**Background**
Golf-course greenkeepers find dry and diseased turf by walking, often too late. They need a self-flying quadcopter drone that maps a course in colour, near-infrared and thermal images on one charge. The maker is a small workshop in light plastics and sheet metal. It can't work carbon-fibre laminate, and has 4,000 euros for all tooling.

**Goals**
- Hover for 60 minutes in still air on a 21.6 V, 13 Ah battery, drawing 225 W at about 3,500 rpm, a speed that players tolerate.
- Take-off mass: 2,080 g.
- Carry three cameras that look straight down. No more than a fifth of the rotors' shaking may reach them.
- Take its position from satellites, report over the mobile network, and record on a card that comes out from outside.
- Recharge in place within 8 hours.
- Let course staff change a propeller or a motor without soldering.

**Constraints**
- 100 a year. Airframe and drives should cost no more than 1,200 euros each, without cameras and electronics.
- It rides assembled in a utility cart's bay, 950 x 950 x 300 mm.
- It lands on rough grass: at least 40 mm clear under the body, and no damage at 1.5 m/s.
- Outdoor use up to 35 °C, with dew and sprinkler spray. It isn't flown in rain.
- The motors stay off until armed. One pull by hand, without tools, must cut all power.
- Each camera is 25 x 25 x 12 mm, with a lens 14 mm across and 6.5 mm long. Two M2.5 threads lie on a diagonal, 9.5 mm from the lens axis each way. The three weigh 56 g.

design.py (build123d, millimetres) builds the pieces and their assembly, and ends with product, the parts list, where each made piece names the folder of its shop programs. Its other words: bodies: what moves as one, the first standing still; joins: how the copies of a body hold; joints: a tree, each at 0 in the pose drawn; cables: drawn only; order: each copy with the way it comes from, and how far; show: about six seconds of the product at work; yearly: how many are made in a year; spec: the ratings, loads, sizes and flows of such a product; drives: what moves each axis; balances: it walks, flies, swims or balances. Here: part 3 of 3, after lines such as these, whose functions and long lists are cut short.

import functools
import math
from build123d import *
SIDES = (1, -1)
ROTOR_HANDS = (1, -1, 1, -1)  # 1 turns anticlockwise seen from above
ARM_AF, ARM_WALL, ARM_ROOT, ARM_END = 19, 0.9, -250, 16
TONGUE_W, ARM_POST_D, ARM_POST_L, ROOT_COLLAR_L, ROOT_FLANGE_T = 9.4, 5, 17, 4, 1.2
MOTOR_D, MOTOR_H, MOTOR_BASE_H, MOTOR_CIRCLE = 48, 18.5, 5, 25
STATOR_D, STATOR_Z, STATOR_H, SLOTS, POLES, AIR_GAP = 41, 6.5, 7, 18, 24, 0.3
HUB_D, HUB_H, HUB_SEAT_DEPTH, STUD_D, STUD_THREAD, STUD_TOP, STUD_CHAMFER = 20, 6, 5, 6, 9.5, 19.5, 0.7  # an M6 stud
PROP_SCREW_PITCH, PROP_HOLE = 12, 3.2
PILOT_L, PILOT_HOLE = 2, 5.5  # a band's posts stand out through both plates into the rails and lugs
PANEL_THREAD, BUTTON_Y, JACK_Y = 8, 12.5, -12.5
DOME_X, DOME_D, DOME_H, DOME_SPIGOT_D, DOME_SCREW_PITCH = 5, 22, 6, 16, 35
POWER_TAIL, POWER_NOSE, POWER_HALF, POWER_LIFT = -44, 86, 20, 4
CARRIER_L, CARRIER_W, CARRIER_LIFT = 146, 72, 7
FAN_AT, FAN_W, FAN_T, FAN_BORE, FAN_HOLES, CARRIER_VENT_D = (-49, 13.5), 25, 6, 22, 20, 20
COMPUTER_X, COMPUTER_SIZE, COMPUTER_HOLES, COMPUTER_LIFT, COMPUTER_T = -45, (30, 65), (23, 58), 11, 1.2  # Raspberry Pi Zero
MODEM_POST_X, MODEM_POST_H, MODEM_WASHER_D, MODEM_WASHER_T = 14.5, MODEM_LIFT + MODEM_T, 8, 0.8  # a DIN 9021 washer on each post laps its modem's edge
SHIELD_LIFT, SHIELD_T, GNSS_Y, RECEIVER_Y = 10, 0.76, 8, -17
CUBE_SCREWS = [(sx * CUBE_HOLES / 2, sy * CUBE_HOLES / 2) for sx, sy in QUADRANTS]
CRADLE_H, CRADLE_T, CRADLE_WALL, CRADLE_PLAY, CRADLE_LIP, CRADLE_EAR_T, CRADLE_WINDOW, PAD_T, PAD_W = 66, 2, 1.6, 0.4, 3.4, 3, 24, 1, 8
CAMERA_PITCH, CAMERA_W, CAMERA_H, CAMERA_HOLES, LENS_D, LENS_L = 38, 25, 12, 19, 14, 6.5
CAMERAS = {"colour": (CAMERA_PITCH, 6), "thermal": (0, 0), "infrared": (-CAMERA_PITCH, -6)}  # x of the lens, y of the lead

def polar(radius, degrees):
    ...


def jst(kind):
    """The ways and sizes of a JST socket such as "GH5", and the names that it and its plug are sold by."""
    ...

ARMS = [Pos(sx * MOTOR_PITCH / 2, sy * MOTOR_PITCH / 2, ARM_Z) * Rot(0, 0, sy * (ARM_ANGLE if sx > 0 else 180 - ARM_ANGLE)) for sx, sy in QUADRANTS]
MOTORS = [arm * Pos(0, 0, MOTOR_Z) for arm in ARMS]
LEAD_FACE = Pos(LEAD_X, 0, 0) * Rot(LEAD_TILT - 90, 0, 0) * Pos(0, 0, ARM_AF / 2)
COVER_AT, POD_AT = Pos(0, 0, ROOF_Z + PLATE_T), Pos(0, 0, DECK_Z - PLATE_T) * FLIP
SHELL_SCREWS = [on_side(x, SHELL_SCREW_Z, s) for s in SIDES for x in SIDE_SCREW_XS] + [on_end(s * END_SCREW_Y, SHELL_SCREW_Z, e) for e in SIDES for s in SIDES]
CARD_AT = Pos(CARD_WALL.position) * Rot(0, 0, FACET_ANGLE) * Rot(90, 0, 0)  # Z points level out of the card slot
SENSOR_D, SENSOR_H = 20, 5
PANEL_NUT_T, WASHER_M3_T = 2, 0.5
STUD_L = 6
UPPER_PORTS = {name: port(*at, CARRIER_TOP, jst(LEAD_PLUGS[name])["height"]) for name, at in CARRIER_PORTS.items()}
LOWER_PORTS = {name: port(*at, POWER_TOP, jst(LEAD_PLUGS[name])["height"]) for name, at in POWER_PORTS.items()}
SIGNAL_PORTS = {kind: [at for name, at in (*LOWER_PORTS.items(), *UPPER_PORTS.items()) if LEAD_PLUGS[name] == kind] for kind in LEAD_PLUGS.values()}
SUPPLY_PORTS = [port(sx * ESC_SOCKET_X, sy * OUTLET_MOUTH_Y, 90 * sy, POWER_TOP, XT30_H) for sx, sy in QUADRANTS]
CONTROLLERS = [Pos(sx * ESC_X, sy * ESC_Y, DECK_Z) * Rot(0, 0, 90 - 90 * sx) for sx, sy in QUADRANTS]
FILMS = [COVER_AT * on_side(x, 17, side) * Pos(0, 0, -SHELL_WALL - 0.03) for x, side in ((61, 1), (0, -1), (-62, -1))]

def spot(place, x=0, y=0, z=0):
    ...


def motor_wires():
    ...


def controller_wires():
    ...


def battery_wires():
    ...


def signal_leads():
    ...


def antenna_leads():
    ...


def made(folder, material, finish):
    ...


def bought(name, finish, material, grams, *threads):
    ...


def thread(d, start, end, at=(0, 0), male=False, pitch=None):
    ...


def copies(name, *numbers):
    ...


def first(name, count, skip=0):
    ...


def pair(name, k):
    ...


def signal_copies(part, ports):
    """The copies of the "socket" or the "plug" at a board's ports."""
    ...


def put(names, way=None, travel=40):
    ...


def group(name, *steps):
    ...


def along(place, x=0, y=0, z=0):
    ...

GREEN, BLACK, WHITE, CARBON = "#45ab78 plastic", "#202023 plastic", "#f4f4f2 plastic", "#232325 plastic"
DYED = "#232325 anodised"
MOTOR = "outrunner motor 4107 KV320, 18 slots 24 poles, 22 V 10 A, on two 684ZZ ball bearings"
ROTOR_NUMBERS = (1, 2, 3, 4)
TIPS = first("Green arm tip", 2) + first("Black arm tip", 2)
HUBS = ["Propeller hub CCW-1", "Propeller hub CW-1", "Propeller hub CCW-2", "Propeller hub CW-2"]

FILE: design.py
BAND_POSTS = {"Side band-1": copies("Band post", 2, 3), "Side band-2": copies("Band post", 1, 4), "Nose band-1": pair("Band post", 3), "Tail band-1": pair("Band post", 4)}
PROPELLERS = ["Propeller CCW-1", "Propeller CW-1", "Propeller CCW-2", "Propeller CW-2"]
RAILS, LUGS = first("Shell rail", 4), first("Shell lug", 4)
GATE_BOLTS = copies("Band bolt", 9, 12)  # of the rail that the pack slides past
INSERT_HOSTS = [host for k in (0, 2) for host in [RAILS[k]] * 4 + [RAILS[k + 1]] * 4 + [LUGS[k]] * 2 + [LUGS[k + 1]] * 2]
SHELL_SPOTS = [shell * at for shell in (COVER_AT, POD_AT) for at in SHELL_SCREWS]
LOWER_SOCKETS, UPPER_SOCKETS = signal_copies("socket", LOWER_PORTS), signal_copies("socket", UPPER_PORTS) + ["Autopilot socket-1"]
ABOVE, BELOW, NOSE, TAIL = (0, 0, 1), (0, 0, -1), (1, 0, 0), (-1, 0, 0)


def motor_still(k):
    return [f"{name}-{k}" for name in ("Motor base", "Motor stator", "Motor winding", "Motor lead sleeve")] + pair("Motor bearing outer ring", k)


def motor_turning(k):
    return [f"{name}-{k}" for name in ("Motor shaft", "Motor shaft clip", "Motor rotor ring", "Motor bell")] + pair("Motor bearing inner ring", k)


def arm_steps(k):
    arm = ARMS[k - 1]
    return [
        group(f"root {k}", put(f"Root insert-{k}"), put(pair("Root post", k), ABOVE)),
        group(f"tip {k}", put(TIPS[k - 1]), put(pair("Tip spacer", k), ABOVE), put(f"Arm socket-{k}", along(arm, -1), 20)),
        group(f"drive {k}", put(motor_still(k) + motor_turning(k)), put(f"Heat disc-{k}", BELOW), put(pair("Motor seat", k), BELOW), put(pair("Seat screw", k), BELOW)),
        group(f"arm {k}", put(f"Arm-{k}"), put(f"@tip {k}", along(arm, 1), 70), put(f"@root {k}", along(arm, -1), 60), put(f"Arm grommet-{k}", along(arm * LEAD_FACE, z=1), 10),
              put(f"Leg-{k}", BELOW), put(f"Foot-{k}", BELOW), put(f"Lead plug-{k}", along(arm * LEAD_FACE, z=1), 12),
              put(f"@drive {k}", ABOVE), put(pair("Arm washer", k), BELOW), put(pair("Motor screw", k), BELOW))]


def plug_in(ports):
    return [put(name, along(at, z=1), 5) for name, at in zip(signal_copies("plug", ports), ports.values())]


def shell_screws(skip):
    return [put(f"Shell screw-{n + 1}", along(SHELL_SPOTS[n], z=1), 10) for n in range(skip, skip + len(SHELL_SCREWS))]


pieces = {
    "Lower plate": made("lower_plate", "aluminium 7075-T6", DYED),
    "Upper plate": made("upper_plate", "aluminium 7075-T6", DYED),
    "Side band": made("side_band", "ASA", GREEN),
    "Tail band": made("tail_band", "ASA", GREEN),
    "Nose band": made("nose_band", "ASA", GREEN),
    "Nose clip": made("nose_clip", "ASA", GREEN),
    "Key grip": made("key_grip", "ASA", BLACK),
    "Shell rail": made("shell_rail", "ASA", BLACK),
    "Shell lug": made("shell_lug", "ASA", BLACK),
    "Cover": made("cover", "PC", WHITE),
    "Cover gasket": made("cover_gasket", "foam", "black rubber"),
    "Pod": made("pod", "ASA", WHITE),
    "Window trim": made("window_trim", "foam", "black rubber"),
    "Card bezel": made("card_bezel", "ASA", WHITE),
    "Diffuser": made("diffuser", "acrylic", "#dfe4e6 plastic"),
    "Root insert": made("root_insert", "ASA", BLACK),
    "Green arm tip": made("arm_tip", "ASA", GREEN),
    "Black arm tip": made("arm_tip", "ASA", BLACK),
    "Motor seat": made("motor_seat", "ASA", BLACK),
    "Heat disc": made("heat_disc", "aluminium 6061-T6", "aluminium"),
    **{f"Propeller hub {hand}": {**made(f"propeller_hub_{hand.lower()}", "aluminium 6061-T6", finish), "threads": [thread(STUD_D, STUD_TOP, STUD_THREAD, male=True)]}
       for hand, finish in (("CCW", DYED), ("CW", "aluminium"))},
    "Power board": made("power_board", "FR4", "#1d6b3a plastic"),
    "Carrier board": made("carrier_board", "FR4", "#1d6b3a plastic"),
    "Shield plate": made("shield_plate", "aluminium 5052-H32", "aluminium"),
    "Cradle": made("cradle", "ASA", BLACK),
    "Cradle pad": made("cradle_pad", "foam", "grey rubber"),
    "Camera tray": made("camera_tray", "ASA", "#101012 plastic"),
    "Arm": bought("roll-wrapped carbon fibre hexagon tube, 19 across flats x 0.9 x 266, cut and drilled", CARBON, "carbon fibre", 23),
    "Leg": bought("pultruded carbon fibre tube 6.35 x 1 x 167", CARBON, "carbon fibre", 4.4),
    "Foot": bought("push-on rubber foot for 6.35 tube, 13 across the sole", "black rubber", "rubber EPDM", 0.9),
    **{f"Propeller {hand}": bought(f"self-tightening carbon composite propeller 350 x 130, {hand}, balanced, with an M6 {nut} nut", BLACK, "carbon fibre", 24, thread(STUD_D, STUD_THREAD, STUD_TOP + 1))
       for hand, nut in (("CCW", "right-hand"), ("CW", "left-hand"))},
    "Motor base": bought(MOTOR, "#2a2b30 paint", "aluminium", 9, *[thread(3, 0, 4.5, polar(MOTOR_CIRCLE / 2, 90 * k)) for k in range(4)]),
    "Motor stator": bought(MOTOR, "steel", "steel", 23),
    "Motor winding": bought(MOTOR, "copper", "copper", 12),
    "Motor lead sleeve": bought(MOTOR, "black rubber", "PVC", 1),
    "Motor bearing outer ring": bought(MOTOR, "steel", "steel", 0.7),
    "Motor bearing inner ring": bought(MOTOR, "steel", "steel", 0.3),
    "Motor shaft": bought(MOTOR, "steel", "steel", 2),
    "Motor shaft clip": bought(MOTOR, "steel", "steel", 0.1),
    "Motor rotor ring": bought(MOTOR, "#2a2b30 paint", "steel", 17),
    "Motor bell": bought(MOTOR, "#2a2b30 paint", "aluminium", 5, *[thread(3, MOTOR_H, MOTOR_H - 4.5, (s * PROP_SCREW_PITCH / 2, 0)) for s in SIDES]),
    "Speed controller": bought("sensorless brushless speed controller 6S 25 V 20 A, with its current limit set to 8.5 A, conformal coat, MR30 socket and foam tape", "#b3261e paint", "FR4", 7),
    "Motor plug": bought("Amass MR30 plug, three poles, 15 A", "yellow plastic", "PA6", 1),
    "Lead plug": bought("Amass MR30 plug, three poles, 15 A", BLACK, "PA6", 1),
    "Arm socket": bought("Amass MR30 socket, three poles, 15 A", BLACK, "PA6", 1),
    "Controller socket": bought("Amass XT30PW socket, 15 A", "yellow plastic", "PA6", 1),
    "Controller plug": bought("Amass XT30U plug, 15 A", "yellow plastic", "PA6", 1),
    "Battery socket": bought("Amass XT60 upright board socket, 30 A lasting and 60 A peak", "yellow plastic", "PA6", 3),
    "Battery plug": bought("Amass XT60 plug, 30 A lasting and 60 A peak", "yellow plastic", "PA6", 3),
    "Key socket": bought("Amass XT60PW board socket, 30 A lasting and 60 A peak", "yellow plastic", "PA6", 3),
    "Key plug": bought("Amass XT60 plug, 30 A lasting and 60 A peak", BLACK, "PA6", 3),
    "Key fuse": bought("cartridge fuse 40 A 60 V, Littelfuse 456, 12.1 x 4.5 x 4.5", "tin", "brass", 0.8),  # ceramic between its brass caps
    **{f"Signal {part} {kind}": bought(f"JST {kind[:2]} {part} {jst(kind)[part]}", finish, "PA6", grams)
       for part, finish, grams in (("socket", "#e8e0c8 plastic", 0.2), ("plug", "white plastic", 0.1)) for kind in SIGNAL_PORTS},
    "Arming button": bought("sealed panel button M8 x 0.75 with LED, 3.3 V 10 mA", BLACK, "PC", 2, thread(PANEL_THREAD, 0, -8, male=True, pitch=0.75)),
    "Button nut": bought("panel nut M8 x 0.75, 10 across flats", "nickel", "brass", 0.6, thread(PANEL_THREAD, 0, PANEL_NUT_T, pitch=0.75)),
    "Charging jack": {"bought": "JACK 5.5x2.1"},
    "Jack nut": bought("panel nut M8 x 1, 10 across flats", "nickel", "brass", 0.6, thread(PANEL_THREAD, 0, PANEL_NUT_T, pitch=1)),
    "Jack cap": bought("rubber dust plug for a 5.5 barrel jack", "black rubber", "rubber EPDM", 0.2),
    "USB plug": bought("angled micro-USB B host plug on its lead", BLACK, "PVC", 1.5),
    "Fan": bought("fan 25 x 25 x 6, 5 V 0.3 W, 1 l/s", BLACK, "PBT-GF30", 5, *[thread(3, 0, FAN_T, (s * FAN_HOLES / 2,) * 2) for s in SIDES]),
    "Autopilot socket": bought("Hirose DF17(3.0)-80DS-0.5V receptacle", "#e8e0c8 plastic", "PA6", 0.5),
    "Camera plug": bought("JST GH plug GHR-05V-S", "white plastic", "PA6", 0.1),
    "Autopilot": bought("cube autopilot with gyros, accelerometers and barometer, 5 V 2.5 W", "#e8731a paint", "aluminium", 32, *[thread(2.5, 0, 6, at) for at in CUBE_SCREWS]),
    "Computer": bought("Raspberry Pi Zero 2 W computer with heat sink and 2 x 20 socket, 5 V 3 W", "#1d6b3a plastic", "FR4", 14),
    "Cellular modem": bought("Digi XBee 3 LTE modem module, on SPI, 3.3 V 2 W", "#24489a plastic", "FR4", 7),
    "Network modem": bought("Digi XBee Wi-Fi modem module, on SPI, 3.3 V 1 W", "#24489a plastic", "FR4", 5),
    "Satellite receiver": bought("GNSS receiver with compass and 25 mm patch antenna, on foam tape, 5 V 0.3 W", "#c9b28a plastic", "FR4", 16),
    "Radio receiver": bought("2.4 GHz pilot's receiver on foam tape, 5 V 0.3 W", BLACK, "FR4", 2),
    "Sun sensor": bought("cased daylight sensor, I2C, 3.3 V 0.02 W", BLACK, "PC", 3, *[thread(3, 0, -SENSOR_H, (s * DOME_SCREW_PITCH / 2, 0)) for s in SIDES]),
    "Card reader": bought("SD card reader on a lead, 3.3 V 0.3 W", "#101012 plastic", "PC", 3),
    "Film antenna": bought("self-adhesive film antenna 28 x 9 with U.FL lead", "#a8651c plastic", "PET", 0.4),

    **{f"{name.capitalize()} camera": bought(f"{kind} camera module, USB with trigger input, 5 V {watts} W", "#18181a paint", "aluminium", grams,
                                             *[thread(2.5, 0, 6, (s * CAMERA_HOLES / 2,) * 2) for s in SIDES])
       for name, kind, watts, grams in (("colour", "colour", 1, 18), ("thermal", "8 to 14 micron thermal (germanium lens)", 0.5, 20), ("infrared", "near-infrared", 1, 18))},
    "Battery pack": bought("lithium-ion battery pack 21.6 V 13 Ah, 6S2P of 21700 cells (Molicel M65A), 50 A, sealed, with charge protection, balancing and thermistor inside", "#2a62b8 plastic", "PVC", 940),
    "Strap": {**bought("hook-and-loop strap 16 x 320", "black fabric", "fabric", 3), "flexible": True},
    "Damper": bought("hollow silicone gimbal damper ball 14 x 9, 30 Shore A, for 20 g", "#7fb2d9 rubber", "silicone", 0.4),
    "Arm grommet": bought("oval grommet 17 x 7.6", "black rubber", "rubber", 0.2),
    "Side grommet": bought("oval grommet 26 x 10", "black rubber", "rubber", 0.3),
    "Tail grommet": bought("oval grommet 48 x 10", "black rubber", "rubber", 0.5),
    "Root post": bought("round aluminium spacer M3 x 17", "aluminium", "aluminium", 0.6, thread(3, 0, ARM_POST_L)),
    "Tip spacer": bought("round aluminium spacer 5 x 3.2 x 17", "aluminium", "aluminium", 0.5),
    "Frame post": bought("hexagon aluminium spacer M3 x 19", "aluminium", "aluminium", 0.8, thread(3, 0, ARM_AF)),
    "Band post": bought("round aluminium spacer M3 x 23", "aluminium", "aluminium", 0.8, thread(3, 0, ARM_AF + 2 * PILOT_L)),
    "Carrier spacer": bought("hexagon aluminium spacer M3 x 7 with stud", "aluminium", "aluminium", 0.3, thread(3, CARRIER_LIFT, CARRIER_LIFT - 4), thread(3, 0, -STUD_L, male=True)),
    "Shield spacer": bought("hexagon aluminium spacer M2.5 x 10 with stud", "aluminium", "aluminium", 0.4, thread(2.5, SHIELD_LIFT, SHIELD_LIFT - 6.5), thread(2.5, 0, -STUD_L, male=True)),
    "Power spacer": bought("tinned surface-mount spacer M3 x 4", "tin", "brass", 0.7, thread(3, 0, POWER_LIFT)),
    "Computer spacer": bought("tinned surface-mount spacer M2.5 x 11", "tin", "brass", 1.4, thread(2.5, 0, COMPUTER_LIFT)),
    "Modem spacer": bought("tinned surface-mount spacer M2.5 x 7", "tin", "brass", 0.9, thread(2.5, 0, MODEM_POST_H)),
    "Modem washer": bought("wide nylon washer DIN 9021, 2.7 x 8 x 0.8", "#e6e4dc plastic", "PA6", 0.04),
    "Shell insert": {"bought": "INSERT M3x4"},
    **{name: {"bought": "ISO7045 M3x6", "material": "PA6", "finish": "#e6e4dc plastic", "grams": 0.1} for name in ("Shell screw", "Sensor screw")},
    # Liquid lock would crack the ASA, so the steel screws come with a locking patch.
    **{name: {"bought": f"{size} with nylon locking patch", "material": "stainless steel 304", "finish": "stainless steel"} for size, names in {
        "ISO7380 M3x5": ("Carrier screw",), "ISO7380 M3x6": ("Deck screw", "Fan screw"),
        "ISO7380 M3x10": ("Lower arm screw", "Upper arm screw", "Band bolt", "Seat screw", "Cradle screw"), "ISO7380 M3x25": ("Motor screw",),
        "ISO7380 M2.5x6": ("Autopilot screw", "Shield screw", "Modem screw", "Camera screw"),
        "ISO4762 M3x10": ("Propeller screw",)}.items() for name in names},
    **{name: {"bought": size, "material": "stainless steel 304", "finish": "stainless steel"} for name, size in (("Arm washer", "ISO7089 M3"), ("Clip screw", "TAPPING 2.2x9.5"))},
}

joins = [
    *[[f"Shell insert-{n + 1}", host, "press"] for n, host in enumerate(INSERT_HOSTS)],
    *[[name, plate, "snap"] for name in first("Damper", 4) for plate in ("Cradle-1", "Camera tray-1")],
    *[[post, band, "glue"] for band, posts in BAND_POSTS.items() for post in posts],
    *[join for k in ROTOR_NUMBERS for join in (
        [f"Root insert-{k}", f"Arm-{k}", "glue"], *[[post, f"Root insert-{k}", "glue"] for post in pair("Root post", k)],
        *[[name, TIPS[k - 1], "glue"] for name in [f"Arm-{k}", f"Leg-{k}", f"Arm socket-{k}", *pair("Tip spacer", k)]],
        [f"Foot-{k}", f"Leg-{k}", "press"], [f"Arm grommet-{k}", f"Arm-{k}", "snap"], [f"Lead plug-{k}", f"Arm socket-{k}", "press"],
        [f"Speed controller-{k}", "Lower plate-1", "glue"], [f"Motor plug-{k}", f"Speed controller-{k}", "press"],
        [f"Controller socket-{k}", "Power board-1", "solder"], [f"Controller plug-{k}", f"Controller socket-{k}", "press"])],
    *[[name, "Power board-1", "solder"] for name in first("Power spacer", 6) + LOWER_SOCKETS + ["Battery socket-1", "Key socket-1"]],
    *[[name, "Carrier board-1", "solder"] for name in first("Computer spacer", 4) + first("Modem spacer", 2) + UPPER_SOCKETS],
    *[[name, "Carrier board-1", "solder"] for name in ("Cellular modem-1", "Network modem-1")],  # their socket strips; the modules plug in
    *[[*mates, "press"] for ports in (LOWER_PORTS, UPPER_PORTS) for mates in zip(signal_copies("plug", ports), signal_copies("socket", ports))],
    ["Battery plug-1", "Battery socket-1", "press"], ["Key plug-1", "Key socket-1", "press"], ["Key grip-1", "Key plug-1", "glue"],
    ["Key fuse-1", "Key plug-1", "solder"], ["Jack cap-1", "Charging jack-1", "press"], ["USB plug-1", "Computer-1", "press"],
    *[[f"Camera plug-{n}", f"{name.capitalize()} camera-1", "press"] for n, name in enumerate(CAMERAS, 1)],
    ["Tail grommet-1", "Lower plate-1", "snap"],
    *[[name, "Upper plate-1", "snap"] for name in first("Side grommet", 2) + ["Tail grommet-2"]],
    *[[name, "Shield plate-1", "glue"] for name in ("Satellite receiver-1", "Radio receiver-1")],
    *[[name, "Cover-1", "glue"] for name in ["Card bezel-1", "Diffuser-1"] + first("Film antenna", 3)],
    ["Card reader-1", "Card bezel-1", "glue"], ["Window trim-1", "Pod-1", "glue"], ["Cover gasket-1", "Upper plate-1", "glue"],
    *[[name, "Cradle-1", "glue"] for name in first("Cradle pad", 2)],
    *[[name, held, "tie"] for name in first("Strap", 2) for held in ("Cradle-1", "Battery pack-1")],
]

# An arm's harness comes with both ends on: its plug drops down the open tube ahead of the tip, before the root insert goes in. The motor plugs in from outside.
order = [
    *[step for k in ROTOR_NUMBERS for step in arm_steps(k)],
    *[group(host, put(host), *[put(f"Shell insert-{n + 1}", along(SHELL_SPOTS[n], z=1), 10) for n, name in enumerate(INSERT_HOSTS) if name == host]) for host in RAILS + LUGS],
    group("power", put("Power board-1"), put(first("Power spacer", 6) + ["Battery socket-1"], BELOW), put(first("Controller socket", 4) + LOWER_SOCKETS + ["Key socket-1"], ABOVE)),
    group("carrier", put("Carrier board-1"), put(first("Computer spacer", 4) + first("Modem spacer", 2) + UPPER_SOCKETS, ABOVE),
          put("Autopilot-1", ABOVE), put(first("Autopilot screw", 4), BELOW)),
    *[group(band, put(band), put(posts, ABOVE)) for band, posts in BAND_POSTS.items()],
    group("tail", put("@Tail band-1"), put("Arming button-1", TAIL), put("Button nut-1", NOSE), put("Charging jack-1", TAIL), put("Jack nut-1", NOSE), put("Jack cap-1", TAIL)),
    group("roof", put("Upper plate-1"), put(first("Side grommet", 2) + ["Tail grommet-2", "Cover gasket-1", "Fan-1"], ABOVE), put(first("Fan screw", 2), BELOW),
          put(first("Carrier spacer", 6), ABOVE), put(first("Frame post", 6), BELOW)),
    group("key", put("Key plug-1"), put("Key fuse-1", NOSE), put("Key grip-1", NOSE)),
    group("cradle", put("Cradle-1"), put(first("Cradle pad", 2), ABOVE, 70), put(first("Damper", 4), BELOW)),
    group("cameras", put("Camera tray-1"), put(["Colour camera-1", "Thermal camera-1", "Infrared camera-1"], ABOVE), put(first("Camera screw", 6), BELOW)),
    group("bezel", put("Card bezel-1"), put("Card reader-1", along(CARD_AT, z=-1))),
    group("cover", put("Cover-1"), put("Diffuser-1", ABOVE), put("Sun sensor-1", BELOW, 60), put(first("Sensor screw", 2), ABOVE), put("@bezel", along(CARD_AT, z=1)),
          *[{"put": [f"Film antenna-{n + 1}"], "path": [list(along(at, z=-8)), [0, 0, -40]]} for n, at in enumerate(FILMS)]),
    group("pod", put("Pod-1"), put("Window trim-1", ABOVE, 110)),
    put("Lower plate-1"), put("Tail grommet-1", ABOVE), put("@power", ABOVE), put(first("Deck screw", 6, 2), BELOW), put(first("Speed controller", 4), ABOVE),
    *[put(f"Controller plug-{k}", along(SUPPLY_PORTS[k - 1], z=1), 8) for k in ROTOR_NUMBERS],
    put(["@Side band-1", "@Side band-2", "@tail"], ABOVE), {"put": ["@Nose band-1"], "path": [[0, 0, PILOT_L + 0.2], [40, 0, 0]]},
    *plug_in(LOWER_PORTS),
    *[step for k in ROTOR_NUMBERS for step in (put(f"@arm {k}", along(ARMS[k - 1], 1), 70), put(pair("Lower arm screw", k), BELOW), put(f"Motor plug-{k}", along(CONTROLLERS[k - 1], 1), 8))],
    put("@roof", ABOVE), put(first("Upper arm screw", 8), ABOVE), put(first("Deck screw", 2), BELOW),
    put([f"@{host}" for host in RAILS[:2] + LUGS[:2]], ABOVE), put(first("Band bolt", 8), ABOVE),
    put([f"@{host}" for host in RAILS[3:] + LUGS[2:]], BELOW), put([name for name in first("Band bolt", 8, 8) if name not in GATE_BOLTS], BELOW),
    put(first("Nose clip", 2), NOSE), put(first("Clip screw", 2), NOSE),
    put("@carrier", ABOVE), put(first("Carrier screw", 6), ABOVE),
    *plug_in(UPPER_PORTS),
    put(["Computer-1", "Cellular modem-1", "Network modem-1"], ABOVE), put(first("Modem washer", 2), ABOVE),
    put(first("Shield spacer", 4) + first("Modem screw", 2), ABOVE), put("USB plug-1", TAIL, 10),
    put("Shield plate-1", ABOVE), put(first("Shield screw", 4), ABOVE), put(["Satellite receiver-1", "Radio receiver-1"], ABOVE),
    put("@cradle", BELOW, 90), put(first("Cradle screw", 4), BELOW, 80), put("@cameras", BELOW), put(first("Camera plug", 3), TAIL, 5),
    {"put": ["Battery pack-1"], "path": [[0, 0, CRADLE_LIP - PAD_T + 0.3], [0, -110, 0]]}, {"put": first("Strap", 2), "in_place": "wound"},
    {"put": ["Battery plug-1"], "path": [[0, 0, -9], [60, 0, 0]]}, put(f"@{RAILS[2]}", BELOW), put(GATE_BOLTS, BELOW),
    put("@pod", BELOW, 160), *shell_screws(len(SHELL_SCREWS)), put("@cover", ABOVE, 60), *shell_screws(0),
    put(HUBS, ABOVE), put(first("Propeller screw", 8), ABOVE), put(PROPELLERS, ABOVE),
    put("@key", NOSE),
]

product = {
    "name": "Turf-mapping quadcopter drone with a 21.6 V 13 Ah battery",
    "yearly": 100,
    "pieces": pieces,
    "bodies": {"frame": ["Lower plate-1"], **{
        f"rotor {k}": motor_turning(k) + [HUBS[k - 1], PROPELLERS[k - 1]] + pair("Propeller screw", k) for k in ROTOR_NUMBERS}},
    "joins": joins,
    "joints": [{"name": f"rotor {k}", "type": "hinge", "on": "frame", "moves": f"rotor {k}", "at": list(spot(MOTORS[k - 1], z=STATOR_Z + STATOR_H / 2)), "axis": [0, 0, 1]} for k in ROTOR_NUMBERS],
    # Direct drive: 0.11 N m at 3,500 rpm in a hover, 0.25 N m at 5,200 rpm. The controllers sense the rotors from the idle phase, and let them coast down.
    "drives": [{"joint": f"rotor {k}", "by": [f"Motor stator-{k}", f"Motor rotor ring-{k}"], "rated": 0.12, "peak": 0.25, "speed": 5200 * 6, "brake": False} for k in ROTOR_NUMBERS],
    "balances": True,
    # Rails
    #   21.6 V, 10.5 A in a hover and 35 A at peak: 50 A pack > XT60 (14 AWG) > power key with its 40 A fuse > shunt > power board.
    #     The pack's board only balances and ends the charge; nothing in it opens in flight. The autopilot reads volts and current, and lands first.
    #   25.5 V 3 A from a charger: jack in the tail band > "charger" lead > blocking diode and 5 A fuse on the power board > pack. The jack is dead without the charger.
    #   5.3 V 1 A from the power board's first converter > "autopilot power" lead: autopilot, satellite and pilot's receivers.
    #   5 V 2.7 A from its second converter > "computer power" lead: computer, USB hub, cameras, fan, and the carrier's 3.3 V converter.
    #   3.3 V 1 A on the carrier: both modems, card reader, sun sensor.
    # Loads and inputs
    #   Each motor: XT30 (18 AWG) > its speed controller, which limits it to 8.5 A (0.25 N m) > MR30 > three 20 AWG wires inside its arm > MR30 in the arm's flank.
    #   Each speed controller takes its throttle from the autopilot through "left motors" or "right motors".
    #   Each camera has a twin lead to the carrier: 5 V and the autopilot's shared trigger in one, USB and ground in the other.
    #   The hub on the carrier joins the three cameras to the computer's one USB port, through the "computer data" lead.
    #   The arming button goes to the autopilot's safety input; pulling the power key cuts all drives. There are no brakes or encoders.
    # Air enters the nose band's louvres, passes controllers and pack, and leaves by the tail band and round the camera tray.
    # The fan sends 0.5 l/s of it up onto the computer and back down past the modems: 10 W warm the cover by 12 K, and the processor stays near 77 C on a 35 C day.
    "cables": [*motor_wires(), *controller_wires(), *battery_wires(), *signal_leads(), *antenna_leads()],
    "order": order,
    "show": [{"move": {f"rotor {k}": hand * turn for k, hand in zip(ROTOR_NUMBERS, ROTOR_HANDS)}, "seconds": seconds, "steady": True} for turn, seconds in ((360, 1.5), (1440, 2), (3600, 2.5))],
    # The pack gives 266 of its 281 Wh at this rate, so an hour's hover leaves 15%, which is 11 minutes.
    "spec": {"grams": 2080, "volts": 21.6, "watts": 225, "run_hours": 1, "use": "outdoor", "rpm": 3500},
}
